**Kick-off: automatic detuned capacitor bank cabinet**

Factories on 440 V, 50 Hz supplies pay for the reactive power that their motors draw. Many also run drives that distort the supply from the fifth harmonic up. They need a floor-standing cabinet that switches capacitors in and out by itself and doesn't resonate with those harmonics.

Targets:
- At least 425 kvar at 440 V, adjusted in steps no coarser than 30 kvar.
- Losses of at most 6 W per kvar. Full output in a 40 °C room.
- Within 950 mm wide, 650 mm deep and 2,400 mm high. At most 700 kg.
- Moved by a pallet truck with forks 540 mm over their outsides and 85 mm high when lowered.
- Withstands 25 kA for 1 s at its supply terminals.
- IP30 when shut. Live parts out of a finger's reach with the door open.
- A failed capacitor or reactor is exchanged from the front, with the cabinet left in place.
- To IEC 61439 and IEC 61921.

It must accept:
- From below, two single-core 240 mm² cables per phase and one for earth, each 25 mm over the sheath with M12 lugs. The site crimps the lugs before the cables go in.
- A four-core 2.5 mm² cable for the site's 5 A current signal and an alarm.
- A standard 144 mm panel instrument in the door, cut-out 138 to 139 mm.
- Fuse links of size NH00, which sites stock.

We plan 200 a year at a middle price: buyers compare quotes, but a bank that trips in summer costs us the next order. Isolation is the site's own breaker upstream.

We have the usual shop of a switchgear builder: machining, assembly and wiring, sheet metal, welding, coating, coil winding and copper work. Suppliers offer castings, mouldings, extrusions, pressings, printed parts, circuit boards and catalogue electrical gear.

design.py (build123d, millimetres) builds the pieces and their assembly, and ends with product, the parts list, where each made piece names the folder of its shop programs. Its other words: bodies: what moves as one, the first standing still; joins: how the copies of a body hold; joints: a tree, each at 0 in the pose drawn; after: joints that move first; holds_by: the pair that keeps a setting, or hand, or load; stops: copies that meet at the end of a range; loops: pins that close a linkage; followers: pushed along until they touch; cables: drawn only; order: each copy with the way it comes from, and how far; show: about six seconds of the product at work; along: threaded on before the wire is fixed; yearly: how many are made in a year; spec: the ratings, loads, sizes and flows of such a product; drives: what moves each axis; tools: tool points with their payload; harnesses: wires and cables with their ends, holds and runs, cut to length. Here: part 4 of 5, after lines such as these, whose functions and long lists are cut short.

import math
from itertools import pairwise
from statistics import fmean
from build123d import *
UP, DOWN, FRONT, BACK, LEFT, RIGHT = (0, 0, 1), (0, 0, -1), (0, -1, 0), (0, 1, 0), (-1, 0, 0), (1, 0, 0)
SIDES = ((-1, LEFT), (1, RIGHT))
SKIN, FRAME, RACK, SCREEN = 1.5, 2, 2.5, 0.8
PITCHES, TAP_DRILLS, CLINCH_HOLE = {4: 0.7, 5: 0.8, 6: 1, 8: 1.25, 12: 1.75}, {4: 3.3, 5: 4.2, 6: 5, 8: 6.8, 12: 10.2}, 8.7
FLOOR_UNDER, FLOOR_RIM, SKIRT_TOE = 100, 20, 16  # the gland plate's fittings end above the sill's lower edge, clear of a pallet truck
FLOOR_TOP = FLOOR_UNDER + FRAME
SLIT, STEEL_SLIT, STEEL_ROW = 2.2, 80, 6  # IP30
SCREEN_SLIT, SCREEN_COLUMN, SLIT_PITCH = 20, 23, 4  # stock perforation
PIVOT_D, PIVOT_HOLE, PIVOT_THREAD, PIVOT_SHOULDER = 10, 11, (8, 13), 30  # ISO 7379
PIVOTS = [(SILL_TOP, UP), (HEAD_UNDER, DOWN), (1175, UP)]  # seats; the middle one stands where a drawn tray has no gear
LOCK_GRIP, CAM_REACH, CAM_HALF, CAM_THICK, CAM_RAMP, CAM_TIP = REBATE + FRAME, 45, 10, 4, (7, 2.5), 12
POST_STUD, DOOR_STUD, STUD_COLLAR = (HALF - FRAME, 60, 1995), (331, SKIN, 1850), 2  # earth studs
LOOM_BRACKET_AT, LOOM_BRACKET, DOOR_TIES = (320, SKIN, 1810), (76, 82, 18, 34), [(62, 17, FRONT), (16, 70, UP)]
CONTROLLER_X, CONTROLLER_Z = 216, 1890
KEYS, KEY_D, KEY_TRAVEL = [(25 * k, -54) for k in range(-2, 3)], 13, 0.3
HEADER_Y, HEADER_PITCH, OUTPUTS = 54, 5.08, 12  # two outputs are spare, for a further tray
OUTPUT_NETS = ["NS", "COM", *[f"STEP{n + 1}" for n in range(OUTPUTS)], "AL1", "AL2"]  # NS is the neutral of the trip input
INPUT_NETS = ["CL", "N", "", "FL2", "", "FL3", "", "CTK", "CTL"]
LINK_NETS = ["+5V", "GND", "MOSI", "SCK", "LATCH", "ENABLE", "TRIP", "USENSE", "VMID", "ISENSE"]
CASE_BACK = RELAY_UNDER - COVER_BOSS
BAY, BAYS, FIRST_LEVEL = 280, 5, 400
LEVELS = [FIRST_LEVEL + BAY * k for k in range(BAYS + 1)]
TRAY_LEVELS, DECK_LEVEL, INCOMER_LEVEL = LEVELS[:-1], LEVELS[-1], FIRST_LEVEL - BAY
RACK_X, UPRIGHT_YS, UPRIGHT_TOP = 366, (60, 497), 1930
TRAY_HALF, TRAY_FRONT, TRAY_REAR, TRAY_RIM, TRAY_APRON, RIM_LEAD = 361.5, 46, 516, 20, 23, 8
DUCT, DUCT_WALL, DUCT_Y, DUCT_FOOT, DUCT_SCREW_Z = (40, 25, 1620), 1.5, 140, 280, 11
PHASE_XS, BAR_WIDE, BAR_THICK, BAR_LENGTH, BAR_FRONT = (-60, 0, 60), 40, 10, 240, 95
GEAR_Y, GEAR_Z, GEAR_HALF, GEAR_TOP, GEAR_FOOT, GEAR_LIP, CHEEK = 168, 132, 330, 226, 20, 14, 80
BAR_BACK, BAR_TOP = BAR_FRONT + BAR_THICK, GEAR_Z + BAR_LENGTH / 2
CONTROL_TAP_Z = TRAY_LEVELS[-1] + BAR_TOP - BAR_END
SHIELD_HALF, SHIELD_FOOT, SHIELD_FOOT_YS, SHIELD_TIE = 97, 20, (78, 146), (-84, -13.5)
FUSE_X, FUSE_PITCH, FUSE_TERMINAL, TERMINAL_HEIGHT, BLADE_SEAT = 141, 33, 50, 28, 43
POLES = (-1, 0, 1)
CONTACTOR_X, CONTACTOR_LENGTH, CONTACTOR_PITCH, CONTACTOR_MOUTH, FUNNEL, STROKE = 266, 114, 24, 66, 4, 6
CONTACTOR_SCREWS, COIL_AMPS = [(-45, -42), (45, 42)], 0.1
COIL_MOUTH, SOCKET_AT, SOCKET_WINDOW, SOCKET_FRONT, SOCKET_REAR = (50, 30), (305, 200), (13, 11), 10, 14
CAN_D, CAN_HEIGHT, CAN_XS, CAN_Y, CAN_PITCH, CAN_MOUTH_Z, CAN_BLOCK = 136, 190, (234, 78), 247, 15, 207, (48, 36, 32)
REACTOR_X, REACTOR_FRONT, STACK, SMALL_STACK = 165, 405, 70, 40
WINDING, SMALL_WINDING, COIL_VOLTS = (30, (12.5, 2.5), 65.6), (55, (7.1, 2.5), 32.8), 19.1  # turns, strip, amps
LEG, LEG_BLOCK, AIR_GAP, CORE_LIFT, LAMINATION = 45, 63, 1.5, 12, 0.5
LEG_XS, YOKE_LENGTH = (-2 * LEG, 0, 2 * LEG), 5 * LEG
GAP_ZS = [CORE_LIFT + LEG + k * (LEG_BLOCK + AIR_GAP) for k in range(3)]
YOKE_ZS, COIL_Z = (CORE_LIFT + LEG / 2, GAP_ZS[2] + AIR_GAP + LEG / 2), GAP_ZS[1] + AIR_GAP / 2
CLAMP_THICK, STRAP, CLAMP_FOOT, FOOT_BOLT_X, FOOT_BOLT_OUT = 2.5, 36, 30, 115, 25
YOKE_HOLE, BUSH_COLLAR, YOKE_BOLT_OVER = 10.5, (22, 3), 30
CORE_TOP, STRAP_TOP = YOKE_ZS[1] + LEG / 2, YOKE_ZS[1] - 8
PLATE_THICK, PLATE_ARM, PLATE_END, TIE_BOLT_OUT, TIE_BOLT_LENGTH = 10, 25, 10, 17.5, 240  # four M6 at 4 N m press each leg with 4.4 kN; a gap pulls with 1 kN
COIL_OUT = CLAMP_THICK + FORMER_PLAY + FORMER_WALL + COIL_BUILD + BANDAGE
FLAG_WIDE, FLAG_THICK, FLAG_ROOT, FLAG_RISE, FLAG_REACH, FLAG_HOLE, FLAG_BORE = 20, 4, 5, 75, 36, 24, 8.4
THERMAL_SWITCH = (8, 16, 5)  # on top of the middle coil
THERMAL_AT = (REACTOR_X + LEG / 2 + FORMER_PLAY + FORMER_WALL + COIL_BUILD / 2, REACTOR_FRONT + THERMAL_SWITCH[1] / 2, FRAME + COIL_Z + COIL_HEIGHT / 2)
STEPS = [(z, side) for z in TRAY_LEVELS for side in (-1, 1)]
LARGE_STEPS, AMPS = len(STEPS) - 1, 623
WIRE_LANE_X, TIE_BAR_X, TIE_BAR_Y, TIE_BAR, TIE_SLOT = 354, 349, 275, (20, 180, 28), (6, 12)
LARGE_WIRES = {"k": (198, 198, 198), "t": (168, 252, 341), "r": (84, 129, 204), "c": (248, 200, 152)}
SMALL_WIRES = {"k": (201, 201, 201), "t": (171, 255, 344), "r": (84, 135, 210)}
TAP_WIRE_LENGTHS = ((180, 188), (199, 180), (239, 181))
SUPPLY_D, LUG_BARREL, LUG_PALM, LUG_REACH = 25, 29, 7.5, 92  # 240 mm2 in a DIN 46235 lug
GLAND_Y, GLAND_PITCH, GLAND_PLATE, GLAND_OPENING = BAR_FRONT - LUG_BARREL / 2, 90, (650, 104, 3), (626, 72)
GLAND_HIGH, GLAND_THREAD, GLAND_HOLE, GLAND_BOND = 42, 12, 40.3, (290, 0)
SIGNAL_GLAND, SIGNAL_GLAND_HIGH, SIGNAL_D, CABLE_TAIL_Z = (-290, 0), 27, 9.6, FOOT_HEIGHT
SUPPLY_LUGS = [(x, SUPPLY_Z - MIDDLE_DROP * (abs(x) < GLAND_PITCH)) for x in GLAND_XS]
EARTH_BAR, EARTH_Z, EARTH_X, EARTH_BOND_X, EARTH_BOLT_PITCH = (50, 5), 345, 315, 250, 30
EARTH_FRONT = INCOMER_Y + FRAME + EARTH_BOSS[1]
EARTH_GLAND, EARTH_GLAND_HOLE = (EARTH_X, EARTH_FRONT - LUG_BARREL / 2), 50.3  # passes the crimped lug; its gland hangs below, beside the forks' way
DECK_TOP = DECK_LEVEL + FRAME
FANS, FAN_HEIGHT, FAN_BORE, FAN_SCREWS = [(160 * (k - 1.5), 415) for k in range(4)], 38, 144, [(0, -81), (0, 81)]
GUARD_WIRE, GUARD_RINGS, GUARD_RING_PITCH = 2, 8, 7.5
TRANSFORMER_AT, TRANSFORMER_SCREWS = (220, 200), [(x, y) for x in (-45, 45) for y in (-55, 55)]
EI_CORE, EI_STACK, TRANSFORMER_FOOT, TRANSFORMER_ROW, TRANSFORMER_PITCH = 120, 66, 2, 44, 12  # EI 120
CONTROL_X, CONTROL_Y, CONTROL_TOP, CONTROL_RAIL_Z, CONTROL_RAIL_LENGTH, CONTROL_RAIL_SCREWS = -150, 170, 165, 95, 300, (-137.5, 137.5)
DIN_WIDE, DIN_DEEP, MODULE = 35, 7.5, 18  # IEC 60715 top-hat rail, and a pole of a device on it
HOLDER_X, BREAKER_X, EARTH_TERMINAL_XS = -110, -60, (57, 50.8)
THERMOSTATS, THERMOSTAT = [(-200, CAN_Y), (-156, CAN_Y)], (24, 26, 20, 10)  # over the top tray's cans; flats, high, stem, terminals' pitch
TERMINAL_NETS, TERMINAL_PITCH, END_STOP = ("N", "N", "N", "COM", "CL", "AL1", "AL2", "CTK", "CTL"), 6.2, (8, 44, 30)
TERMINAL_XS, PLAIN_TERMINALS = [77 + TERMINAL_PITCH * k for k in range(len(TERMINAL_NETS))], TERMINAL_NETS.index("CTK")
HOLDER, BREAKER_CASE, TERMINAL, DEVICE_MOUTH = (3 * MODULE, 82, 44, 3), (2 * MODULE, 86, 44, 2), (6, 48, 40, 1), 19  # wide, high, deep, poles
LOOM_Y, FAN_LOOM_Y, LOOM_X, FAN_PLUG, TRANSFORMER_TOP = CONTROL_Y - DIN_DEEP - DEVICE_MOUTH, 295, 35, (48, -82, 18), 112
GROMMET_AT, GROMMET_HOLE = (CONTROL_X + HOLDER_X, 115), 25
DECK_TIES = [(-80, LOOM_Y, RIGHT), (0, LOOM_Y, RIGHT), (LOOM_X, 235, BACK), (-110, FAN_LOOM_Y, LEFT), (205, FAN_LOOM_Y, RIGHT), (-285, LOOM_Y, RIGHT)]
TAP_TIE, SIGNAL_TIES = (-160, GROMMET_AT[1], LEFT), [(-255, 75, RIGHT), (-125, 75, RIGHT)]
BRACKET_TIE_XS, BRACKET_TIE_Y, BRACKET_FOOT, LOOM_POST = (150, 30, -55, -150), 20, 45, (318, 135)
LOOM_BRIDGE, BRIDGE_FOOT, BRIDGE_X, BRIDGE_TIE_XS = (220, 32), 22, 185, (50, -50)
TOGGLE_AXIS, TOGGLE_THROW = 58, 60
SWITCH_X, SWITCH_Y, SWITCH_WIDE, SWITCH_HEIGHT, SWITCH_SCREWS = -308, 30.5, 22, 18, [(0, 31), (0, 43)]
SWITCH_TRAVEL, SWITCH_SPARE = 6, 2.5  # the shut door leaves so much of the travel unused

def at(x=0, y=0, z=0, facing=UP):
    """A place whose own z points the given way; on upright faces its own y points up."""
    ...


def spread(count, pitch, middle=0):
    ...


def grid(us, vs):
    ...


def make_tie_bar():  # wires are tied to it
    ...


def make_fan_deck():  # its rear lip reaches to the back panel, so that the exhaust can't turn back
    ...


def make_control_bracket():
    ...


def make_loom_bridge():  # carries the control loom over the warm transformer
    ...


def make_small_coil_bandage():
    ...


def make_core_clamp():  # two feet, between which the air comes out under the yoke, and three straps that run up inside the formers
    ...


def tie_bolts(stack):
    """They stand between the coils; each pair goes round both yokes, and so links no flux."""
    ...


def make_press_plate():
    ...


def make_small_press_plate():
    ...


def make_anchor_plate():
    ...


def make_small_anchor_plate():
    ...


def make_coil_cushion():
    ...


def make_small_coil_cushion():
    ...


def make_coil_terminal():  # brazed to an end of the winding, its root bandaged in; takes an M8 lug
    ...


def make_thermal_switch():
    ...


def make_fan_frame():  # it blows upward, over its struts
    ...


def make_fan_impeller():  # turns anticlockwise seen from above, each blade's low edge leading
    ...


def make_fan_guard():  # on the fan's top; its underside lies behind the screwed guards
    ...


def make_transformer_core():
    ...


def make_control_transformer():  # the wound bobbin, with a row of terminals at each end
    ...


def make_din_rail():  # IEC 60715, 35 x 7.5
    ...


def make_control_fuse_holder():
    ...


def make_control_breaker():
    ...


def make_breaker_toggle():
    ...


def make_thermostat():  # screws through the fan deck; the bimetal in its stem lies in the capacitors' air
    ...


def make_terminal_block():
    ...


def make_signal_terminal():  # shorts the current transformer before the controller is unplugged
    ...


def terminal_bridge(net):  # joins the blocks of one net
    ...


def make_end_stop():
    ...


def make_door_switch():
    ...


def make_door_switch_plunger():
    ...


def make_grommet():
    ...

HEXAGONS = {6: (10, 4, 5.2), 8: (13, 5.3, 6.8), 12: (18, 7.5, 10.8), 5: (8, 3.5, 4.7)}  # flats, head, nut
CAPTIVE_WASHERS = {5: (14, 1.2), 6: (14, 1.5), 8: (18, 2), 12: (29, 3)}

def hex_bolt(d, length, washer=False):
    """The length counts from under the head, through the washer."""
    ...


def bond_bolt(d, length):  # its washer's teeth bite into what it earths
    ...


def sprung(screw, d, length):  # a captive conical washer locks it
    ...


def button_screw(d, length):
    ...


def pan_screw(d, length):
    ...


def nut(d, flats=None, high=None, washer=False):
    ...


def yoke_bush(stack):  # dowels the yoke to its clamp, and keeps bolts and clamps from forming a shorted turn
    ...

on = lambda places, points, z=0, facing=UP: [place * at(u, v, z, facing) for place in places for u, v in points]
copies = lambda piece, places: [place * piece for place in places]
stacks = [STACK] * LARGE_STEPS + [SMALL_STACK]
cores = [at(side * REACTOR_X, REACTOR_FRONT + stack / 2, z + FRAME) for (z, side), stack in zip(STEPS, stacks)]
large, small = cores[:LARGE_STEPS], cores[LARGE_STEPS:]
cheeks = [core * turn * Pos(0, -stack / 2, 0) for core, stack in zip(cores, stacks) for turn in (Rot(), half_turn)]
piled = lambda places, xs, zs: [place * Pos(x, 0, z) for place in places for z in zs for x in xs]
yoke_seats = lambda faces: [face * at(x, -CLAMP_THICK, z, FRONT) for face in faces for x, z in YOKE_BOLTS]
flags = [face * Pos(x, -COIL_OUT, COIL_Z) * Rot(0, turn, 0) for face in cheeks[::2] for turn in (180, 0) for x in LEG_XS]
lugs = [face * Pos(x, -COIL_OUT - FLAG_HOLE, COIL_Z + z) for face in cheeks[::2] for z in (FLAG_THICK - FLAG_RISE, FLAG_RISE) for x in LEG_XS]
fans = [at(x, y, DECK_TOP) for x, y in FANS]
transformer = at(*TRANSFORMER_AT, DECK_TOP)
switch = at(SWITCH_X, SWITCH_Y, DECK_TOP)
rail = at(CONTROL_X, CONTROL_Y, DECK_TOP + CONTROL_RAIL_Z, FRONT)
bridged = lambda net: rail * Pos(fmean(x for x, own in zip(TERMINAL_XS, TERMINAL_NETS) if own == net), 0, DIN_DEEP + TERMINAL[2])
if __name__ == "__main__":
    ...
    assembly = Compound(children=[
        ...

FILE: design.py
        *copies(make_small_coil_bandage(), piled(small, LEG_XS, [COIL_Z])),  # Small coil bandage
        *copies(make_core_clamp(), cheeks),  # Core clamp
        *copies(make_coil_cushion(), piled(large, [0], GAP_ZS[2:])),  # Coil cushion
        *copies(make_small_coil_cushion(), piled(small, [0], GAP_ZS[2:])),  # Small coil cushion
        *copies(make_anchor_plate(), piled(large, [0], [CORE_LIFT - PLATE_THICK])),  # Anchor plate
        *copies(make_small_anchor_plate(), piled(small, [0], [CORE_LIFT - PLATE_THICK])),  # Small anchor plate
        *copies(make_press_plate(), piled(large, [0], [CORE_TOP])),  # Press plate
        *copies(make_small_press_plate(), piled(small, [0], [CORE_TOP])),  # Small press plate
        *copies(hex_bolt(6, TIE_BOLT_LENGTH, True), [p for core, stack in zip(cores, stacks) for p in on([core], tie_bolts(stack), CORE_TOP + PLATE_THICK)]),  # Tie bolt
        *copies(hex_bolt(8, STACK + YOKE_BOLT_OVER, True), yoke_seats(cheeks[:-2:2])),  # Yoke bolt
        *copies(hex_bolt(8, SMALL_STACK + YOKE_BOLT_OVER, True), yoke_seats(cheeks[-2:-1])),  # Small yoke bolt
        *copies(yoke_bush(STACK), yoke_seats(cheeks[1:-2:2])),  # Yoke bush
        *copies(yoke_bush(SMALL_STACK), yoke_seats(cheeks[-1:])),  # Small yoke bush
        *copies(nut(8, washer=True), [p * Pos(0, 0, BUSH_COLLAR[1]) for p in yoke_seats(cheeks[1::2])]),  # Yoke nut
        *copies(make_coil_terminal(), flags),  # Coil terminal
        *copies(hex_bolt(8, 20, True), lugs),  # Lug bolt
        *copies(nut(8, washer=True), [p * at(0, 0, -FLAG_THICK, DOWN) for p in lugs]),  # Lug nut
        *copies(make_thermal_switch(), [at(side * THERMAL_AT[0], THERMAL_AT[1], z + THERMAL_AT[2]) for z, side in STEPS]),  # Thermal switch
        *copies(bond_bolt(6, 12), on(cheeks, grid((-FOOT_BOLT_X, FOOT_BOLT_X), [-FOOT_BOLT_OUT]), CLAMP_THICK)),  # Reactor bolt

        at(0, 0, DECK_LEVEL) * make_fan_deck(),  # Fan deck-1
        at(CONTROL_X, CONTROL_Y, DECK_TOP) * make_control_bracket(),  # Control bracket-1
        at(BRIDGE_X, CONTROL_Y + BRACKET_TIE_Y, DECK_TOP) * make_loom_bridge(),  # Loom bridge-1
        at(*LOOM_POST, DECK_TOP) * make_tie_bar(),  # Tie bar-1
        at(*GROMMET_AT, DECK_TOP) * make_grommet(),  # Grommet-1
        *copies(make_fan_frame(), fans),  # Fan frame
        *copies(make_fan_impeller(), fans),  # Fan impeller
        *copies(make_fan_guard(), [p * Pos(0, 0, FAN_HEIGHT) for p in fans]),  # Fan guard
        *copies(sprung(pan_screw, 4, 45), on(fans, FAN_SCREWS, FAN_HEIGHT + GUARD_WIRE)),  # Fan screw
        transformer * make_transformer_core(),  # Transformer core-1
        transformer * make_control_transformer(),  # Control transformer-1
        *copies(sprung(button_screw, 5, 10), on([transformer], TRANSFORMER_SCREWS, TRANSFORMER_FOOT)),  # Transformer screw
        rail * make_din_rail(),  # DIN rail-1
        *copies(button_screw(5, 10), on([rail], grid(CONTROL_RAIL_SCREWS, [0]), 1)),  # DIN rail screw
        rail * Pos(HOLDER_X, 0, DIN_DEEP) * make_control_fuse_holder(),  # Control fuse holder-1
        rail * Pos(BREAKER_X, 0, DIN_DEEP) * make_control_breaker(),  # Control breaker-1
        rail * Pos(BREAKER_X, 0, DIN_DEEP + TOGGLE_AXIS) * Rot(-TOGGLE_THROW / 2, 0, 0) * make_breaker_toggle(),  # Breaker toggle-1
        at(*THERMOSTATS[0], DECK_TOP) * make_thermostat(),  # Fan thermostat-1
        at(*THERMOSTATS[1], DECK_TOP) * make_thermostat(),  # Limit thermostat-1
        *copies(make_terminal_block(), on([rail], grid(TERMINAL_XS[:PLAIN_TERMINALS], [0]), DIN_DEEP)),  # Terminal block
        *copies(make_signal_terminal(), on([rail], grid(TERMINAL_XS[PLAIN_TERMINALS:], [0]), DIN_DEEP)),  # Signal terminal
        bridged("N") * terminal_bridge("N"),  # Terminal bridge-1
        *copies(make_terminal_block(), on([rail], grid(EARTH_TERMINAL_XS, [0]), DIN_DEEP)),  # Earth terminal
        *copies(make_end_stop(), on([rail], [(x + s * (TERMINAL_PITCH + END_STOP[0]) / 2, 0) for x, s in ((TERMINAL_XS[0], -1), (TERMINAL_XS[-1], 1))], DIN_DEEP)),  # End stop
        switch * make_door_switch(),  # Door switch-1
        switch * Pos(0, -SWITCH_SPARE) * make_door_switch_plunger(),  # Door switch plunger-1
        *copies(pan_screw(4, 25), on([switch], SWITCH_SCREWS, SWITCH_HEIGHT)),  # Door switch screw
    ])


# ---------------------------------------------------------------- product

GREY = "#b4c8d2 paint"


def some(name, count, lot=0):
    """The names of one lot of so many copies."""
    return [f"{name}-{lot * count + k + 1}" for k in range(count)]


def sized(name, count, step):
    """The same for pieces of which the 25 kvar step has its own size."""
    return some(name, count, step) if step < LARGE_STEPS else some("Small " + name.lower(), count)


def made(material, finish, *names):
    return {name: {"folder": name.lower().replace(" ", "_"), "material": material, "finish": finish} for name in names}


def standard(size, *names):
    return {name: {"bought": size, "finish": "brass" if "INSERT" in size else "zinc steel"} for name in names}


def unit(bought, material, finish, grams, *threads):
    return {"bought": bought, "material": material, "finish": finish, "grams": grams, **({"threads": list(threads)} if threads else {})}


def thread(male, d, pitch, z0, z1, x=0, y=0):
    return {"male": male, "d": d, "pitch": pitch, "from": [x, y, z0], "to": [x, y, z1]}


def washer_bolt(d, length, grams, washer="conical", kind="hexagon bolt", washers=CAPTIVE_WASHERS):
    return unit(f"{kind} M{d}x{length} 8.8 with captive {washer} washer", "bolt steel 23MnB4", "zinc steel", grams, thread(True, d, PITCHES[d], 0, washers[d][1] - length))


def pivot_unit(shoulder, grams):
    d, long = PIVOT_THREAD
    return unit(f"shoulder screw ISO 7379 {PIVOT_D} x {shoulder}, M{d} with locking patch", "alloy steel 42CrMo4", "zinc steel", grams, thread(True, d, PITCHES[d], 0, -long))


def washer_nut(d, grams):
    high = HEXAGONS[d][2] + CAPTIVE_WASHERS[d][1]
    return unit(f"hexagon nut M{d} with captive conical washer", "bolt steel 23MnB4", "zinc steel", grams, thread(False, d, PITCHES[d], 0, high))


def put(names, way, travel):
    return {"put": [names] if isinstance(names, str) else names, "from": way, "travel": travel}


def lead(names, *moves):
    return {"put": [names] if isinstance(names, str) else names, "path": moves}


def group(name, first, *steps):
    return {"group": name, "steps": [{"put": [first]}, *steps]}


def joined(how, host, *names):
    return [[name, host, how] for name in names]


def reactor_joins(step):
    # The winding's ends are torch brazed to the bare terminals, whose palms are then cleaned and tinned.
    yokes, strips, blocks, gaps = sized("Yoke", 2, step), sized("Gap strip", 2, step), sized("Leg block", 6, step), sized("Gap pad", 3, step)
    formers, coils, terminals = sized("Coil former", 3, step), sized("Reactor coil", 3, step), some("Coil terminal", 6, step)
    joins = [[a, b, "glue"] for a, b in zip(strips, yokes)] + joined("glue", coils[1], f"Thermal switch-{step + 1}")
    for k, wrap in enumerate(sized("Coil bandage", 3, step)):
        joins += joined("glue", blocks[k], strips[0], gaps[k], formers[k]) + joined("glue", blocks[k + 3], gaps[k], strips[1])
        joins += joined("glue", formers[k], coils[k]) + joined("solder", coils[k], *terminals[k::3]) + joined("glue", wrap, coils[k], *terminals[k::3])
    return joins


def reactor_order(step):
    yokes, strips, blocks = sized("Yoke", 2, step), sized("Gap strip", 2, step), sized("Leg block", 6, step)
    feet, terminals = some("Core clamp", 2, step), some("Coil terminal", 6, step)
    bolts, bushes, nuts = sized("Yoke bolt", 2, step), sized("Yoke bush", 2, step), some("Yoke nut", 2, step)
    coils = [group(f"coil {step + 1}{'uvw'[k]}", winding, put(terminals[k::3], FRONT, 40), {"put": [wrap], "in_place": "wound"}, put(former, UP, 140))
             for k, (former, winding, wrap) in enumerate(zip(*[sized(name, 3, step) for name in ("Coil former", "Reactor coil", "Coil bandage")]))]
    return [*coils, group(
        f"reactor {step + 1}", yokes[0], put(feet[0], FRONT, 60), put(feet[1], BACK, 60), put(bolts, FRONT, 140), put(bushes, BACK, 50), put(nuts, BACK, 50),
        put(strips[0], UP, 200), put(blocks[:3], UP, 200), put(sized("Gap pad", 3, step), UP, 200), put(blocks[3:], UP, 200),
        *[put("@" + coil["group"], UP, 220) for coil in coils], put(f"Thermal switch-{step + 1}", UP, 80),
        put(sized("Coil cushion", 1, step), UP, 80), put(strips[1], UP, 80), put(yokes[1], UP, 80),
        put(sized("Anchor plate", 1, step), DOWN, 40), put(sized("Press plate", 1, step), UP, 40), put(some("Tie bolt", 4, step), UP, 260),
        lead(some("Lug bolt", 6, step), (0, 0, 22), (0, -60, 0)), lead(some("Lug nut", 6, step), (0, 0, -18), (0, -60, 0)))]


def nutted(bar, *moves):
    """A bar gets its press nuts before it is fitted from the front."""
    nuts = [f"Bar nut-{n}" for n, own in enumerate(NUT_BARS, 1) if own == bar]
    return [group(bar.lower(), bar, put(nuts, BACK, 20)), lead("@" + bar.lower(), *moves, (0, -300, 0))]


def tray_order(bay):
    pair = (2 * bay, 2 * bay + 1)
    can_count = sum(2 if step < LARGE_STEPS else 1 for step in pair)
    bars = [step for bar in some("Busbar", 3, bay) for step in nutted(bar)]
    fishplates = ["Long fishplate-1", *some("Fishplate", 3 * BAYS - 1)][3 * bay:3 * bay + 3]
    switchgear = []
    for step, (_, outward) in zip(pair, SIDES):
        n = step + 1
        switchgear += [put(f"Fuse base-{n}", FRONT, 150), put(some("Fuse base screw", 2, step), FRONT, 150),
                       put([f"{which} fuse link-{n}" for which in ("Left", "Middle", "Right")], FRONT, 150), put(some("Fuse link bolt", 3, step), FRONT, 150),
                       put([f"Contactor-{n}", f"Contactor armature-{n}"], outward, 170), put(some("Contactor screw", 2, step), FRONT, 150)]
    return [*reactor_order(pair[0]), *reactor_order(pair[1]), group(
        f"tray {bay + 1}", f"Tray-{bay + 1}", put(some("Tray bearer", 2, bay) + [f"Joint shield-{bay}"] * (bay > 0), DOWN, 50), put(f"Gear plate-{bay + 1}", UP, 50),
        *switchgear, put(some("Coil socket", 2, bay), FRONT, 150),
        put(some("Cross link", 3, bay), FRONT, 150), put(some("Cross link bolt", 6, bay), FRONT, 150),
        put(some("Bar comb", 2, bay), FRONT, 150), put(some("Tap spacer", 3, bay), FRONT, 150), *bars, put(some("Tap bolt", 3, bay), FRONT, 150),
        put(some("Comb cap", 2, bay), FRONT, 150), put(some("Comb bolt", 4, bay), FRONT, 150),
        *[put(f"@reactor {step + 1}", UP, 280) for step in pair], put(some("Reactor bolt", 8, bay), UP, 280),
        put(some("Capacitor", 4, bay)[:can_count], UP, 280), put(some("Capacitor nut", 4, bay)[:can_count], DOWN, 50),
        put(sized("Fuse", 3, pair[0]) + sized("Fuse", 3, pair[1]), FRONT, 150)),
        put(f"@tray {bay + 1}", FRONT, 600), put(some("Tray bolt", 4, bay), FRONT, 100),
        *[lead(name, (-s * 15, 0, 0), (0, 0, -20), (0, -150, 0)) for name, (s, _) in zip(some("Stop screw", 2, bay), SIDES)],
        lead(fishplates, (0, -26, 0), (0, 0, 140), (0, -150, 0)), put(some("Fishplate bolt", 6, bay), FRONT, 150)]


def dressed(*via):
    return {"via": via, "dressed": True}


def wrapped(*via):
    """Spiral wrap guards a loom at the hinge and where it passes a cut edge."""
    return {"via": via, "cover": "grey spiral"}


def step_wiring(step):
    """Contactor to the reactor's lower flags, its upper flags to the outer can, and on to the inner can.
    Silicone bears the flags' heat and the fuses' full rating; fine strands let the cans' lids rise."""
    (level, side), n, is_large = STEPS[step], step + 1, step < LARGE_STEPS
    size, amps, lengths = ("25 mm2", WINDING[2], LARGE_WIRES) if is_large else ("10 mm2", SMALL_WINDING[2], SMALL_WIRES)
    spot = lambda x, y, z: [side * x, y, level + z]
    flags, lug_y, mouth_y, can_z = some("Lug bolt", 6, step), REACTOR_FRONT - COIL_OUT - FLAG_HOLE, GEAR_Y - CONTACTOR_MOUTH - 6, FRAME + CAN_MOUTH_Z
    low, high, can_front, can_rear = FRAME + COIL_Z - FLAG_RISE + FLAG_THICK, FRAME + COIL_Z + FLAG_RISE, *spread(2, CAN_BLOCK[1], CAN_Y)
    ends, holds, runs, wires = {}, {}, [], []

    def wire(name, start, points, end, size, amps):
        ends.update({name + "a": start, name + "b": end})
        runs.append(dressed(name + "a", lengths[name[0]][int(name[1]) - 1], *points, name + "b"))
        wires.append([f"{'K' if name[0] == 'k' else 'C'}{n}L{name[1]}", name + "a.1", name + "b.1", size + " silicone black", amps])

    def can(k, pole, y, out):
        return {"on": f"Capacitor-{2 * step + k + 1}", "by": "ferrule", "at": spot(CAN_XS[k] + pole * CAN_PITCH, y, can_z), "out": out}

    for phase, pole in enumerate(POLES, 1):
        x, z, coil = REACTOR_X - 2 * LEG * pole, GEAR_Z + pole * CONTACTOR_PITCH, 1 - side * pole
        lane, cross, loop = lug_y - 28 - 6 * pole, can_rear + 45 - 12 * pole, can_front - 36 + 9 * pole
        holds[f"t{phase}"] = {"tie": f"Gear plate-{step // 2 + 1}", "at": spot(WIRE_LANE_X, TIE_BAR_Y, z), "along": BACK}
        wire(f"k{phase}", {"on": f"Contactor-{n}", "by": "ferrule", "at": spot(CONTACTOR_X + CONTACTOR_LENGTH / 2 - FUNNEL, mouth_y, z), "out": [side, 0, 0]},
             [spot(WIRE_LANE_X, mouth_y, z), f"t{phase}", lengths["t"][phase - 1], spot(WIRE_LANE_X, lane, z), spot(x + 50, lane, low + 3)],
             {"on": flags[coil], "by": "ring M8", "at": spot(x, lug_y, low), "out": [side * 2, -1, 0], "row": UP}, size, amps)
        wire(f"r{phase}", {"on": flags[coil + 3], "by": "ring M8", "at": spot(x, lug_y, high), "out": FRONT, "row": UP},
             [spot(x, cross, high + 3 + 6 * pole), spot(CAN_XS[0] - pole * CAN_PITCH, cross, can_z)] if pole >= 0 else [], can(0, -pole, can_rear, BACK), size, amps)
        if is_large:
            wire(f"c{phase}", can(0, -pole, can_front, FRONT), [spot(CAN_XS[0] - pole * CAN_PITCH, loop, can_z), spot(CAN_XS[1] + pole * CAN_PITCH, loop, can_z)],
                 can(1, pole, can_front, FRONT), "16 mm2", amps / 2)
    return {"name": f"Step {n}", "after": f"Capacitor nut-{2 * step + 1}", "ends": ends, "holds": holds, "runs": runs, "wires": wires}


def coil_wiring(step):
    """From the tray's socket through the reactor's thermal switch to the contactor's coil, and back."""
    (level, side), n, (x, z), (switch_x, _, seat) = STEPS[step], step + 1, SOCKET_AT, THERMAL_AT
    spot = lambda x, y, z: [side * x, y, level + z]
    lane, tie_x, tie_z, lead_z, mouth_y = GEAR_HALF + 9, TIE_BAR_X - 5, GEAR_Z + 44, seat + THERMAL_SWITCH[2] / 2, GEAR_Y - COIL_MOUTH[1]
    a2, a1, cross = *spread(2, CONTACTOR_PITCH, GEAR_Z), CAN_Y + CAN_D / 2 + 15
    socket = lambda u: {"on": f"Coil socket-{n}", "by": "ferrule", "at": spot(x + u * HEADER_PITCH / 2, GEAR_Y + SOCKET_REAR, z), "out": BACK}
    coil = lambda z: {"on": f"Contactor-{n}", "by": "ferrule", "at": spot(CONTACTOR_X + COIL_MOUTH[0], mouth_y, z), "out": [side, 0, 0]}
    runs = [["switch", 259, spot(switch_x, cross + 25, lead_z), spot(switch_x + 35, cross, tie_z), spot(tie_x, cross, tie_z), "t"],
            ["live", 113, spot(x - HEADER_PITCH / 2, GEAR_Y + 48, z), spot(tie_x, TIE_BAR_Y - 30, tie_z + 6), "t"],
            ["A1", 162, spot(lane, mouth_y, a1), spot(lane, GEAR_Y + 40, a1), spot(tie_x, TIE_BAR_Y - 30, tie_z - 2), "t"],
            ["A2", 183, spot(lane, mouth_y, a2), spot(lane, GEAR_Y + 18, a2), spot(lane - 10, GEAR_Y + 36, a2 + 20), spot(lane - 10, GEAR_Y + 36, z),
             spot(x + HEADER_PITCH / 2, GEAR_Y + 36, z), "neutral"]]
    return {"name": f"Coil {n}", "after": f"Capacitor nut-{2 * step + 1}",
            "ends": {"live": socket(-1), "neutral": socket(1), "A1": coil(a1), "A2": coil(a2),
                     "switch": {"on": f"Thermal switch-{n}", "by": "lead", "at": spot(switch_x, REACTOR_FRONT, lead_z), "out": FRONT, "row": RIGHT, "pitch": 3}},
            "holds": {"t": {"tie": f"Gear plate-{step // 2 + 1}", "at": spot(tie_x, TIE_BAR_Y, tie_z), "along": BACK}}, "runs": [dressed(*run) for run in runs],
            "wires": [[f"STEP{n}", "live.1", "switch.1", "0.75 mm2 silicone red", COIL_AMPS], [f"A{n}", "switch.2", "A1.1", "0.75 mm2 silicone red", COIL_AMPS],
                      ["N", "A2.1", "neutral.1", "0.75 mm2 flex blue", COIL_AMPS]]}


def core_earth_wiring(step):
    """From the press plate, on which its lug is clamped before varnishing, down behind the coils to a bare foot and its bolt in the tray."""
    (level, side), n, rear = STEPS[step], step + 1, REACTOR_FRONT + (STACK if step < LARGE_STEPS else SMALL_STACK)
    spot = lambda x, y, z: [side * (REACTOR_X + x), rear + y, level + FRAME + z]
    tie, foot, lane = some("Tie bolt", 4, step)[2 - side], some("Reactor bolt", 4, step)[2 + (side < 0)], TIE_BOLT_OUT + PLATE_END + 6
    return {"name": f"Core earth {n}", "after": foot,
            "ends": {"plate": {"on": tie, "by": "ring M6", "at": spot(-LEG, TIE_BOLT_OUT, CORE_TOP + PLATE_THICK), "out": [4 * side, 1, 0], "row": UP},
                     "foot": {"on": foot, "by": "ring M6", "at": spot(FOOT_BOLT_X, FOOT_BOLT_OUT, CLAMP_THICK), "out": [-4 * side, 1, 0], "row": UP}},
            "runs": [dressed("plate", 330, spot(15, lane, CORE_TOP + PLATE_THICK), spot(LEG + 10, lane, COIL_Z), spot(LEG + 10, lane, CORE_LIFT), "foot")],
            "wires": [["PE", "plate.1", "foot.1", "16 mm2 silicone green-yellow"]]}


def rail_end(copy, x, size, out, pitch=None):
    """The upper or lower terminals of a device on the control rail."""
    wide, high, _, poles = size
    return {"on": copy, "by": "ferrule", "at": [CONTROL_X + x, LOOM_Y, DECK_TOP + CONTROL_RAIL_Z + out[2] * high / 2], "out": out, "row": RIGHT, "pitch": pitch or wide / poles}


def terminal_end(n, out):
    return rail_end(TERMINALS[n - 1], TERMINAL_XS[n - 1], TERMINAL, out)


def earth_end(n, out):
    return rail_end(f"Earth terminal-{n}", EARTH_TERMINAL_XS[n - 1], TERMINAL, out)


def controller_pin(net):
    plug, nets = ("inputs", INPUT_NETS) if net in INPUT_NETS else ("outputs", OUTPUT_NETS)
    return f"{plug}.{nets.index(net) + 1}"


def supply_wiring():
    """Two cables a phase and the earth come straight up through the glands; their far ends are the site's."""
    above, below = FLOOR_TOP + GLAND_PLATE[2] + GLAND_HIGH - 4, FLOOR_UNDER - GLAND_HIGH + 4
    lugs = [(f"L{k // 2 + 1}", INCOMING_BARS[k // 2], x, GLAND_Y, z, f"Power gland-{k + 1}", above, "black", AMPS / 2) for k, (x, z) in enumerate(SUPPLY_LUGS)]
    lugs.append(("PE", "Earth bar-1", *EARTH_GLAND, EARTH_Z, "Earth gland-1", below, "green-yellow", 0))
    ends, holds, runs, cables = {}, {}, [], []
    for n, (net, bar, x, y, z, grip, seal, colour, amps) in enumerate(lugs, 1):
        tail = min(CABLE_TAIL_Z, seal - 10)
        ends[f"lug{n}"] = {"on": bar, "drawn": f"Supply lug-{n}", "by": "ring M12", "mm2": 240, "at": [x, y, z - LUG_REACH], "out": DOWN}
        ends[f"mains{n}"] = {"by": "open", "at": [x, y, tail], "out": UP}
        holds[f"g{n}"] = {"by": grip, "at": [x, y, seal], "along": UP}
        runs.append([f"mains{n}", seal - tail, f"g{n}", z - LUG_REACH - seal, f"lug{n}"])
        cables.append({"kind": "1x240 XLPE sheathed cable", "d": SUPPLY_D, "from": f"mains{n}", "to": f"lug{n}", "cores": [[net, "1", "1", colour, amps]]})
    return {"name": "Mains supply", "after": "Supply bolt-7", "ends": ends, "holds": holds, "runs": runs, "cables": cables}


def earth_wiring():
    """The earth bar to the gland plate, for an earth fault of 15 kA through 1 s."""
    (x, v), seat = GLAND_BOND, FLOOR_TOP + GLAND_PLATE[2]
    lug = lambda n, place, out, axis: {"on": f"Bond bolt-{n}", "by": "ring M12", "at": place, "out": out, "row": axis}
    return {"name": "Earth", "after": "Bond nut-2",
            "ends": {"plate": lug(1, [x, GLAND_Y + v, seat], [-1, 3, 0], UP), "bar": lug(2, [EARTH_BOND_X, EARTH_FRONT, EARTH_Z], DOWN, FRONT)},
            "runs": [["bar", 275, "plate"]], "wires": [["PE", "bar.1", "plate.1", "120 mm2 flex green-yellow"]]}


def signal_wiring():
    """The site's cable, for its current transformer in L1 and its alarm circuit, comes up the left duct to its terminals."""
    (x, v), seal, r = SIGNAL_GLAND, FLOOR_TOP + GLAND_PLATE[2] + SIGNAL_GLAND_HIGH - 4, SIGNAL_D / 2 + 0.5
    duct_x, duct_y, foot, top, low = -RACK_X - DUCT[1] / 2, DUCT_Y + 13, DUCT_FOOT + 15, DUCT_FOOT + DUCT[2] - 15, DECK_TOP + r
    cores = [("CTK", "brown", 5), ("CTL", "grey", 5), ("AL1", "black", 1), ("AL2", "blue", 1)]
    fork, lane = CONTROL_X + fmean(TERMINAL_XS[-len(cores):]), SIGNAL_TIES[0][1]
    return {"name": "Current signal", "after": f"Tray bolt-{4 * len(LEVELS)}",
            "ends": {"site": {"by": "open", "at": [x, GLAND_Y + v, CABLE_TAIL_Z], "out": UP}, "strip": {"by": "strip", "at": [fork - 40, lane + 5, low + 2], "along": RIGHT},
                     **{net: terminal_end(TERMINAL_NETS.index(net) + 1, DOWN) for net, *_ in cores}},
            "holds": {"gland": {"by": "Signal gland-1", "at": [x, GLAND_Y + v, seal], "along": UP},
                      "in": {"tie": "Wiring duct-1", "at": [duct_x, duct_y, foot], "along": UP}, "out": {"tie": "Wiring duct-1", "at": [duct_x, duct_y, top], "along": UP},
                      **{f"t{n}": {"tie": "Fan deck-1", "at": [u, y, low], "along": way} for n, (u, y, way) in enumerate(SIGNAL_TIES, 1)}},
            "runs": [["site", seal - CABLE_TAIL_Z, "gland", 220, "in"], {"via": ["in", top - foot, "out"], "in": "Wiring duct-1"},
                     ["out", 270, [duct_x + 25, duct_y - 15, top + 55], "t1", 131, "t2", 53, "strip"], *[["strip", 120, net] for net, *_ in cores]],
            "cables": [{"kind": "4x2.5 cable", "d": SIGNAL_D, "from": "site", "to": "strip",
                        "cores": [[net, str(n), str(n), colour, amps] for n, (net, colour, amps) in enumerate(cores, 1)]}],
            "wires": [[net, f"strip.{n}", net + ".1", "2.5 mm2 " + colour, amps] for n, (net, colour, amps) in enumerate(cores, 1)]}


def control_tap_wiring():
    """From the top of the busbars to the control fuses; being unfused, the wires are short and sleeved (IEC 61439-1)."""
    (hole_x, hole_y), under, rear, flank = GROMMET_AT, DECK_LEVEL - 16, GEAR_Y + 7, -SHIELD_HALF - 24
    low = (DECK_LEVEL - TRAY_APRON + TRAY_LEVELS[-1] + GEAR_TOP) / 2  # they leave the shroud backward, midway between gear plate and joint shield
    ends, runs, wires = {}, [dressed("s", 128, [flank, rear, under], [flank, hole_y, under], "t")], []
    for n, (x, pole, (to_tie, to_fuse)) in enumerate(zip(PHASE_XS, POLES, TAP_WIRE_LENGTHS), 1):
        lane, fuse_x = hole_y + 5 * pole, HOLDER_X + pole * HOLDER[0] / 3
        ends[f"b{n}"] = {"on": f"Control tap bolt-{n}", "by": "ring M12", "at": [x, BAR_FRONT, CONTROL_TAP_Z], "out": UP, "row": FRONT}
        ends[f"f{n}"] = {**rail_end("Control fuse holder-1", fuse_x, HOLDER, DOWN), "after": "@fan deck"}
        runs += [dressed(f"b{n}", to_tie, [x, BAR_FRONT - 2, under], [x, BAR_BACK + 20, under], [x / 2, GEAR_Y - 20, low], [x / 2, rear + 6, low],
                         [x / 2 - 25, rear, under], "s"),
                 dressed("t", to_fuse, [hole_x, lane, under - 6], [hole_x, lane, DECK_TOP + 14], [CONTROL_X + fuse_x, LOOM_Y, DECK_TOP + 36], f"f{n}")]
        wires.append([f"L{n}", f"b{n}.1", f"f{n}.1", "2.5 mm2 black", 1])
    return {"name": "Control tap", "after": "Control tap bolt-1", "ends": ends, "runs": [{**run, "cover": "sleeve"} for run in runs], "wires": wires,
            "holds": {"s": {"tie": f"Joint shield-{BAYS}", "at": [SHIELD_TIE[0], rear, under - 3], "along": LEFT, "after": "@fan deck"},
                      "t": {"tie": "Fan deck-1", "at": [*TAP_TIE[:2], DECK_LEVEL - 5], "along": TAP_TIE[2], "after": "@fan deck"}}}


def duct_wiring(k, start, length):
    """Down one duct, with a plug for each tray; the neutral loops from plug to plug."""
    side, duct, (x, z) = SIDES[k][0], f"Wiring duct-{k + 1}", SOCKET_AT
    lane_x, lane_y, turn_y = side * (RACK_X + DUCT[1] / 2), DUCT_Y - 13, DUCT_Y - DUCT[0]
    ends, holds = {}, {f"duct{k + 1}": {"tie": duct, "at": [lane_x, lane_y, DUCT_FOOT + DUCT[2] - 15], "along": DOWN}}
    runs, wires, fork, neutral = [wrapped(start, length, f"duct{k + 1}")], [], f"duct{k + 1}", f"x{k + 1}.1"
    for bay in reversed(range(BAYS)):
        n, level = 2 * bay + k + 1, TRAY_LEVELS[bay]
        ends[f"step{n}"] = {"on": f"Coil socket-{n}", "by": "pluggable 5.08 2", "at": [side * x, GEAR_Y - SOCKET_FRONT, level + z], "out": FRONT, "row": [side, 0, 0]}
        holds[f"y{n}"] = {"at": [lane_x, lane_y, level + z + 15], "along": DOWN, **({} if bay else {"tie": duct})}
        runs += [{"via": [fork, holds[fork]["at"][2] - holds[f"y{n}"]["at"][2], f"y{n}"], "in": duct},
                 dressed(f"y{n}", 165, [lane_x, lane_y, level + z - 10], [lane_x, turn_y, level + z - 10], [side * x, turn_y, level + z], f"step{n}")]
        wires += [[f"STEP{n}", controller_pin(f"STEP{n}"), f"step{n}.1", "0.75 mm2 flex red", COIL_AMPS], ["N", neutral, f"step{n}.2", "0.75 mm2 flex blue", COIL_AMPS * (bay + 1)]]
        fork, neutral = f"y{n}", f"step{n}.2"
    return ends, holds, runs, wires

def control_wiring():
    """The controller's loom crosses the hinge, and runs on to the transformer, the control rail and both ducts."""
    (x, y), (door_x, door_y, door_z), (post_x, post_y) = TRANSFORMER_AT, LOOM_BRACKET_AT, LOOM_POST
    r, behind, top, lane = 8, 55 - CASE_BACK, DECK_TOP + CONTROL_TOP, CONTROL_Y + BRACKET_TIE_Y
    winding = lambda v: {"on": "Control transformer-1", "by": "ferrule", "at": [x, y + v, DECK_TOP + TRANSFORMER_TOP], "out": UP, "row": RIGHT, "pitch": TRANSFORMER_PITCH}
    drop = lambda u: ([CONTROL_X + u, lane - 5, top + r + 2], [CONTROL_X + u, LOOM_Y, top + r + 2])
    arch = lambda v: ([x, y + v, top + r + 2], [BRIDGE_X - 15, lane, top + r + 2])  # clear of the bridge's edges
    ends = {"outputs": {"board": "Relay board-1", "ref": "J1"}, "inputs": {"board": "Relay board-1", "ref": "J2"},
            "primary": winding(TRANSFORMER_ROW), "secondary": winding(-TRANSFORMER_ROW), "earth": earth_end(1, UP),
            "fuses": rail_end("Control fuse holder-1", HOLDER_X, HOLDER, UP), "breaker": rail_end("Control breaker-1", BREAKER_X, BREAKER_CASE, UP),
            **{f"x{n + 1}": terminal_end(n + 1, UP) for n in range(len(TERMINAL_XS))}}
    holds = {**{f"door{n}": {"tie": "Loom bracket-1", "at": [door_x - r, door_y + u, door_z + v], "along": way} for n, (u, v, way) in enumerate(DOOR_TIES, 1)},
             "post": {"tie": "Tie bar-1", "at": [post_x - r, post_y, top + r], "along": BACK},
             **{f"b{n}": {"tie": "Loom bridge-1", "at": [BRIDGE_X + u, lane, top + r + 2], "along": LEFT} for n, u in enumerate(BRIDGE_TIE_XS, 1)},
             **{f"t{n}": {"tie": "Control bracket-1", "at": [CONTROL_X + u, lane, top + rise], "along": LEFT}
                for n, (u, rise) in enumerate(zip(BRACKET_TIE_XS, (10, 8, 6, 6)), 1)}}
    runs = [{**dressed("outputs", 226, [CONTROLLER_X, behind, CONTROLLER_Z + HEADER_Y], [door_x - r, behind, door_z + DOOR_TIES[0][1]], "door1"), "cover": "ties"},
            ["inputs", 130, "door1"], wrapped("door1", 80, "door2", 262, "post", 108, "b1", 101, "b2"),
            ["b2", 136, "t1", 121, "t2", 86, "t3"], wrapped("t3", 96, "t4"), ["t2", 120, "breaker"], ["t3", 90, "fuses"],
            dressed("primary", 163, *arch(TRANSFORMER_ROW), "b2"), dressed("secondary", 150, *arch(-TRANSFORMER_ROW), "b2"),
            *[dressed("t2" if n == 1 else "t1" if n <= PLAIN_TERMINALS else "b2", length, *drop(u), f"x{n}")
              for n, (u, length) in enumerate(zip(TERMINAL_XS, (135, 154, 148, 142, 136, 130, 124, 252, 246)), 1)],
            dressed("t1", 179, *drop(EARTH_TERMINAL_XS[0]), "earth")]
    wires = [["FL1", "fuses.1", "primary.1", "1.5 mm2 flex black", 1], ["FL2", "fuses.2", "primary.2", "1.5 mm2 flex black", 1],
             ["PE", "earth.1", "primary.3", "1.5 mm2 flex green-yellow"],
             ["TL", "secondary.1", "breaker.1", "1.5 mm2 flex red", 1.7], ["TN", "secondary.2", "breaker.2", "1.5 mm2 flex blue", 1.7],
             *[[f"FL{n}", f"fuses.{n}", controller_pin(f"FL{n}"), "1.5 mm2 flex black", 0.01] for n in (2, 3)],
             ["N", "x3.1", controller_pin("N"), "0.75 mm2 flex blue", 0.05], ["N>NS", controller_pin("N"), controller_pin("NS"), "0.75 mm2 flex blue", 0.01],
             *[[net, f"x{TERMINAL_NETS.index(net) + 1}.1", controller_pin(net), size, amps] for net, size, amps in (
                 ("COM", "0.75 mm2 flex red", COIL_AMPS * len(STEPS)), ("CL", "0.75 mm2 flex red", 0.05), ("AL1", "0.75 mm2 flex orange", 1),
                 ("AL2", "0.75 mm2 flex orange", 1), ("CTK", "2.5 mm2 flex brown", 5), ("CTL", "2.5 mm2 flex grey", 5))]]
    for more_ends, more_holds, more_runs, more_wires in (duct_wiring(0, "t4", 149), duct_wiring(1, "post", 140)):
        ends, holds, runs, wires = ends | more_ends, holds | more_holds, runs + more_runs, wires + more_wires
    return {"name": "Control", "after": "Pivot screw-2", "ends": ends, "holds": holds, "runs": runs, "wires": wires}


def board_link_wiring():
    return {"name": "Board link", "after": "Board pillar-4",
            "ends": {"display": {"board": "Display board-1", "ref": "J1", "exit": LEFT}, "relays": {"board": "Relay board-1", "ref": "J3", "exit": LEFT}},
            "runs": [["display", 85, "relays"]],
            "cables": [{"kind": "ribbon 10-way", "from": "display", "to": "relays", "cores": [[net, str(n), str(n), "grey", 0.15] for n, net in enumerate(LINK_NETS, 1)]}]}


def fan_wiring():
    """Control breaker, door switch, both thermostats, and the four fans, each with its earth, in two chains."""
    z, plugs = DECK_TOP + 8, [(x + FAN_PLUG[0], y + FAN_PLUG[1], DECK_TOP + FAN_PLUG[2]) for x, y in FANS]
    forks = {"y1": (CONTROL_X, LOOM_Y, RIGHT), "y2": (THERMOSTATS[1][0] + 15, FAN_LOOM_Y, LEFT),
             "y3": (plugs[1][0] + 20, FAN_LOOM_Y, LEFT), "y4": (plugs[2][0] - 30, FAN_LOOM_Y, RIGHT)}
    head = lambda copy, k: {"on": copy, "by": "ferrule", "at": [*THERMOSTATS[k], DECK_TOP + THERMOSTAT[1]], "out": UP, "row": RIGHT, "pitch": THERMOSTAT[3]}
    return {"name": "Fans", "after": "Door switch screw-1",
            "ends": {"breaker": rail_end("Control breaker-1", BREAKER_X, BREAKER_CASE, DOWN), "warm": head("Fan thermostat-1", 0), "limit": head("Limit thermostat-1", 1),
                     "earth": earth_end(1, DOWN), "frames": earth_end(2, DOWN), **{f"x{n}": terminal_end(n, DOWN) for n in range(1, 6)},
                     "door": {"on": "Door switch-1", "by": "ferrule", "at": [SWITCH_X, SWITCH_Y + 48, DECK_TOP + SWITCH_HEIGHT / 2], "out": BACK, "row": RIGHT, "pitch": 10},
                     **{f"fan{n}": {"on": f"Fan frame-{n}", "by": "ferrule", "at": plug, "out": FRONT, "row": UP, "pitch": 8} for n, plug in enumerate(plugs, 1)}},
            "holds": {**{f"t{n}": {"tie": "Fan deck-1", "at": [x, y, z - 2 * (n not in (2, 3))], "along": way} for n, (x, y, way) in enumerate(DECK_TIES, 1)},
                      **{name: {"at": [x, y, z], "along": way} for name, (x, y, way) in forks.items()}},
            "runs": [["breaker", 86, "y1", 71, "t1", 81, "t2", 110, "t3", 85, "y3", 105, "t4", 32, "y2", 70, "fan1"], ["warm", 105, "y2"], ["limit", 80, "y2"],
                     ["earth", 40, "x1"], ["frames", 72, "t1"], ["x2", 70, "t1"], ["x3", 100, "t2"], ["x4", 95, "t2"], ["x5", 80, "t1"],
                     ["door", 80, "t6", 136, "y1"], ["y3", 43, "fan2"], ["t3", 95, "y4", 115, "t5", 105, "fan4"], ["y4", 50, "fan3"]],
            "wires": [["CL", "breaker.1", "door.1", "1.5 mm2 red", 1.7], ["DL", "door.2", "limit.1", "1.5 mm2 red", 1.7], ["DL", "limit.1", "warm.1", "1.5 mm2 red", 0.6],
                      ["COM", "limit.2", "x4.1", "1.5 mm2 red", 1.1], ["CL", "breaker.1", "x5.1", "1.5 mm2 red", 0.05],
                      ["N", "breaker.2", "x2.1", "1.5 mm2 blue", 1.7], ["N>PE", "x1.1", "earth.1", "1.5 mm2 green-yellow"],
                      ["FAN", "warm.2", "fan2.1", "1.5 mm2 red", 0.3], ["FAN", "warm.2", "fan3.1", "1.5 mm2 red", 0.3],
                      ["N", "breaker.2", "fan2.2", "1.5 mm2 blue", 0.3], ["N", "x3.1", "fan3.2", "1.5 mm2 blue", 0.3],
                      *[["PE", "frames.1", f"fan{n}.3", "1.5 mm2 green-yellow"] for n in (2, 3)],
                      *[[net, f"{a}.{pin}", f"{b}.{pin}", "1.5 mm2 " + colour, amps] for a, b in (("fan2", "fan1"), ("fan3", "fan4"))
                        for net, pin, colour, amps in (("FAN", 1, "red", 0.15), ("N", 2, "blue", 0.15), ("PE", 3, "green-yellow", 0))]]}


def door_bond_wiring():
    (px, py, pz), (dx, dy, dz) = POST_STUD, DOOR_STUD
    return {"name": "Door bond", "after": "Pivot screw-2",
            "ends": {"post": {"on": "Earth stud-1", "by": "ring M6", "at": [px - STUD_COLLAR, py, pz], "out": DOWN, "row": LEFT},
                     "door": {"on": "Earth stud-2", "by": "ring M6", "at": [dx, dy + STUD_COLLAR, dz], "out": UP, "row": BACK}},
            "runs": [["post", 175, [dx + 5, py - 10, pz - 55], "door"]], "wires": [["PE", "post.1", "door.1", "4 mm2 flex green-yellow"]]}


def panel_order(n, name, panel, spacers, way, inward, *linings):
    screws = [f"Panel bond screw-{n}", *[f"Panel screw-{k - n}" for k in spacers[1:]]]
    return [group(name, panel, put([f"Panel spacer-{k}" for k in spacers], inward, 30), *[put(lining, inward, 60) for lining in linings]),
            put("@" + name, way, 100), put(screws, way, 40)]


LOCK = "quarter-turn lock, 8 mm square drive, grip 26"
CONTACTOR = "three-pole contactor 690 V 95 A AC-6b, solenoid coil 230 V 8 W"
CAPACITOR = "three-phase power capacitor 525 V 3 x 127 uF, 136 x 190, with discharge resistors and overpressure disconnector"
TRANSFORMER = "control transformer 440/230 V 500 VA"
FAN = "axial fan 172 x 150 x 38, motor 230 V 30 W, 300 m3/h"
BREAKER = "miniature circuit breaker switch 2P C2 230 V"
DOOR_SWITCH = "plunger door switch 230 V 6 A"
KEY_SWITCH = "tactile switch 6 x 6 x 8"
PERFORATED = f"slots {SLIT} x {SCREEN_SLIT}, {SCREEN} thick, black coated, cut to size"
TRUNKING = "slotted wiring duct 40 x 25 with lid"
POSTS = ["Left front post-1", "Right front post-1", "Left rear post-1", "Right rear post-1"]
INCOMING_BARS = ["Incoming bar-1", "Middle incoming bar-1", "Incoming bar-2"]
NUT_BARS = [*INCOMING_BARS, *[bar for k in range(BAYS) for bar in 2 * some("Busbar", 3, k)], *[bar for bar in INCOMING_BARS for _ in range(2)], "Earth bar-1"]
TERMINALS = [*some("Terminal block", PLAIN_TERMINALS), *some("Signal terminal", 2)]
RAIL_DEVICES = ["Control breaker-1", "Control fuse holder-1", *some("Earth terminal", 2), *TERMINALS, *some("End stop", 2)]
DOOR_WELDED = [*some("Door stiffener", 2), "Hinge stile-1", *some("Pivot bush", len(PIVOTS)), "Earth stud-2", "Door baffle-1", "Loom bracket-1"]
DECK_BRACKETS = ["Control bracket-1", "Loom bridge-1", "Tie bar-1"]
STEP_NUMBERS, FAN_NUMBERS, KEY_NUMBERS = (range(1, len(items) + 1) for items in (STEPS, FANS, KEYS))

product = {
    "name": "Automatic detuned capacitor bank cabinet",
    "yearly": 200,
    "pieces": {
        **made("steel DC01", GREY, "Floor pan", "Left front post", "Right front post", "Left rear post", "Right rear post", "Door jamb", "Sill", "Head rail",
               "Skirt", "Side rail", "Rear rail", "Incomer bracket", "Guard tab", "Roof", "Side panel", "Back panel", "Door", "Door stiffener",
               "Hinge stile", "Door baffle", "Loom bracket", "Lifting rail"),
        **made("mild steel S235", GREY, "Lifting block", "Pivot block", "Hinge lug", "Pivot bush", "Earth boss", "Panel spacer", "Foot plate"),
        **made("mild steel S235", "zinc steel", "Door stay"),
        **made("structural steel S355", "zinc steel", "Lock cam", "Press plate", "Small press plate", "Anchor plate", "Small anchor plate"),
        **made("free-cutting steel 11SMnPb30", "zinc steel", "Bar nut"),
        **made("stainless steel 304", "stainless steel", "Stay spring"),
        **made("foam", "black rubber", "Door stop strip"),
        **made("galvanised steel DX51D", "zinc steel", "Upright", "Left tray rail", "Right tray rail", "Tray", "Tray bearer", "Gear plate", "Tie bar", "Fan deck",
               "Control bracket", "Loom bridge", "Incomer guard", "Joint shield"),
        **made("foam", "dark grey plastic", "Air block"),
        **made("PC V0", "clear", "Guard", "Bar shroud"),
        **made("aluminium 5052-H32", "aluminium", "Gland plate", "Gland strip", "Core clamp"),
        **made("copper ETP", "copper", "Earth bar", "Incoming bar", "Middle incoming bar", "Busbar", "Cross link"),
        **made("copper ETP", "tin", "Fishplate", "Long fishplate", "Tap spacer", "Left fuse link", "Middle fuse link", "Right fuse link", "Coil terminal"),
        **made("SMC", "#9c2f24 plastic", "Bar comb"),
        **made("GPO-3 laminate", "#9c2f24 plastic", "Comb cap"),
        **made("electrical steel M400-50A", "steel", "Yoke", "Small yoke", "Leg block", "Small leg block"),
        **made("silicone", "#b5482e rubber", "Coil cushion", "Small coil cushion"),
        **made("G10 laminate", "#b9c48a plastic", "Gap strip", "Small gap strip", "Gap pad", "Small gap pad"),
        **made("insulation winding", "#e6dcb4 plastic", "Coil former", "Small coil former"),
        **made("insulation winding", "#d9b84a plastic", "Coil bandage", "Small coil bandage"),
        **made("copper winding", "copper", "Reactor coil", "Small reactor coil"),
        **made("PC-ABS V0", "#16202e plastic", "Controller case", "Controller cover"),
        **made("PA12", "#16202e plastic", "Controller clamp"),
        **made("ABS", "#c4d0e0 plastic", "Key"),
        **made("PC", "#bcd6e2 plastic", "Controller fascia", "Key fascia"),
        **made("acrylic", "#98103a plastic", "Display window"),
        **made("FR4", "green plastic", "Display board", "Relay board"),

        "Upper door screen": unit("perforated sheet 416 x 219, " + PERFORATED, "steel DC01", "black paint", 300),
        "Lower door screen": unit("perforated sheet 696 x 238, " + PERFORATED, "steel DC01", "black paint", 550),
        "Side screen": unit("perforated sheet 384 x 104, " + PERFORATED, "steel DC01", "black paint", 130),
        "Roof screen": unit("perforated angle 26 x 25 x 794, " + PERFORATED, "steel DC01", "black paint", 130),
        "Capacitor": unit(CAPACITOR, "aluminium 1050-H14", "aluminium", 2900, thread(True, 12, 1.75, 0, -16)),
        "Fuse base": unit("three-pole fuse base NH00 690 V 160 A, spring clip contacts under finger-safe covers", "PBT-GF30 V0", "#5a616b plastic", 620,
                          *[thread(False, 8, 1.25, TERMINAL_HEIGHT, 10, x, y) for x, y in grid(spread(2, 2 * FUSE_TERMINAL), spread(3, FUSE_PITCH))]),
        "Fuse": unit("fuse link NH00 gG 500 V 100 A, with insulated grip lugs", "steatite", "white plastic", 160),
        "Small fuse": unit("fuse link NH00 gG 500 V 50 A, with insulated grip lugs", "steatite", "white plastic", 160),
        "Contactor": unit(CONTACTOR, "PA6-GF30 V0", "#dcdcd6 plastic", 1150),
        "Contactor armature": unit(CONTACTOR, "PA6-GF30 V0", "#e06a1e plastic", 150),
        "Thermal switch": unit("bimetal thermal switch 230 V 2.5 A, opens at 140 C", "PPS-GF40", "white plastic", 3),
        "Coil socket": unit("snap-in feed-through header, two poles at 5.08, 320 V 12 A", "PA6 V0", "green plastic", 5),
        "Fan frame": unit(FAN, "aluminium A380", "black paint", 650),
        "Fan impeller": unit(FAN, "PBT-GF30 V0", "black plastic", 250),
        "Fan guard": unit("wire finger guard for 172 x 150", "mild steel S235", "chrome", 70),
        "Control transformer": unit(TRANSFORMER, "PA6-GF30 V0", "#e6dcb4 plastic", 1500),
        "Transformer core": unit(TRANSFORMER, "electrical steel M400-50A", "dark grey paint", 5000),
        "DIN rail": unit("DIN rail TH35-7.5, 300 long", "steel DC01", "zinc steel", 100),
        "Control fuse holder": unit("three-pole fuse holder 690 V with 10x38 fuses aM 2 A", "PA6 V0", "#dcdcd6 plastic", 190),
        "Control breaker": unit(BREAKER, "PA6 V0", "#dcdcd6 plastic", 220),
        "Breaker toggle": unit(BREAKER, "PA6 V0", "black plastic", 6),
        "Fan thermostat": unit("screw-in stem thermostat M8, 230 V 10 A, closes at 35 C", "PA6 V0", "light grey plastic", 25, thread(True, 8, 1.25, 0, -8)),
        "Limit thermostat": unit("screw-in stem thermostat M8, 230 V 10 A, opens at 55 C", "PA6 V0", "light grey plastic", 25, thread(True, 8, 1.25, 0, -8)),
        "Terminal block": unit("feed-through terminal block 4 mm2 800 V", "PA6 V0", "grey plastic", 10),
        "Signal terminal": unit("test terminal block 4 mm2 500 V for current transformers, with shorting slide", "PA6 V0", "#d8802a plastic", 16),
        "Earth terminal": unit("protective earth terminal block 4 mm2, its foot in contact with the rail", "PA6 V0", "#9cc03a plastic", 20),
        "Terminal bridge": unit("three-pole plug-in bridge for terminal blocks, spring contacts", "copper ETP", "red plastic", 3),
        "End stop": unit("snap-on end stop for DIN rail", "PA6 V0", "grey plastic", 6),
        "Door switch": unit(DOOR_SWITCH, "PA6-GF30 V0", "black plastic", 30),
        "Door switch plunger": unit(DOOR_SWITCH, "acetal (POM)", "red plastic", 4),
        "Key switch": unit(KEY_SWITCH, "PA6", "black plastic", 0.2),
        "Key switch plunger": unit(KEY_SWITCH, "PA6", "black plastic", 0.05),
        "Light pipe": unit("ribbed press-in light pipe 2.8 x 9.5", "PC", "#4a4f6a plastic", 0.08),
        "Wiring duct": unit(TRUNKING, "PVC", "grey plastic", 280),
        "Duct lid": unit(TRUNKING, "PVC", "grey plastic", 160),
        "Lock housing": unit(LOCK, "zinc", "chrome", 45, thread(True, 22, 1.5, 0, -20)),
        "Lock insert": unit(LOCK, "zinc", "chrome", 20, thread(False, 5, 0.8, 0.2 - LOCK_GRIP - CAM_THICK, 12.2 - LOCK_GRIP - CAM_THICK)),
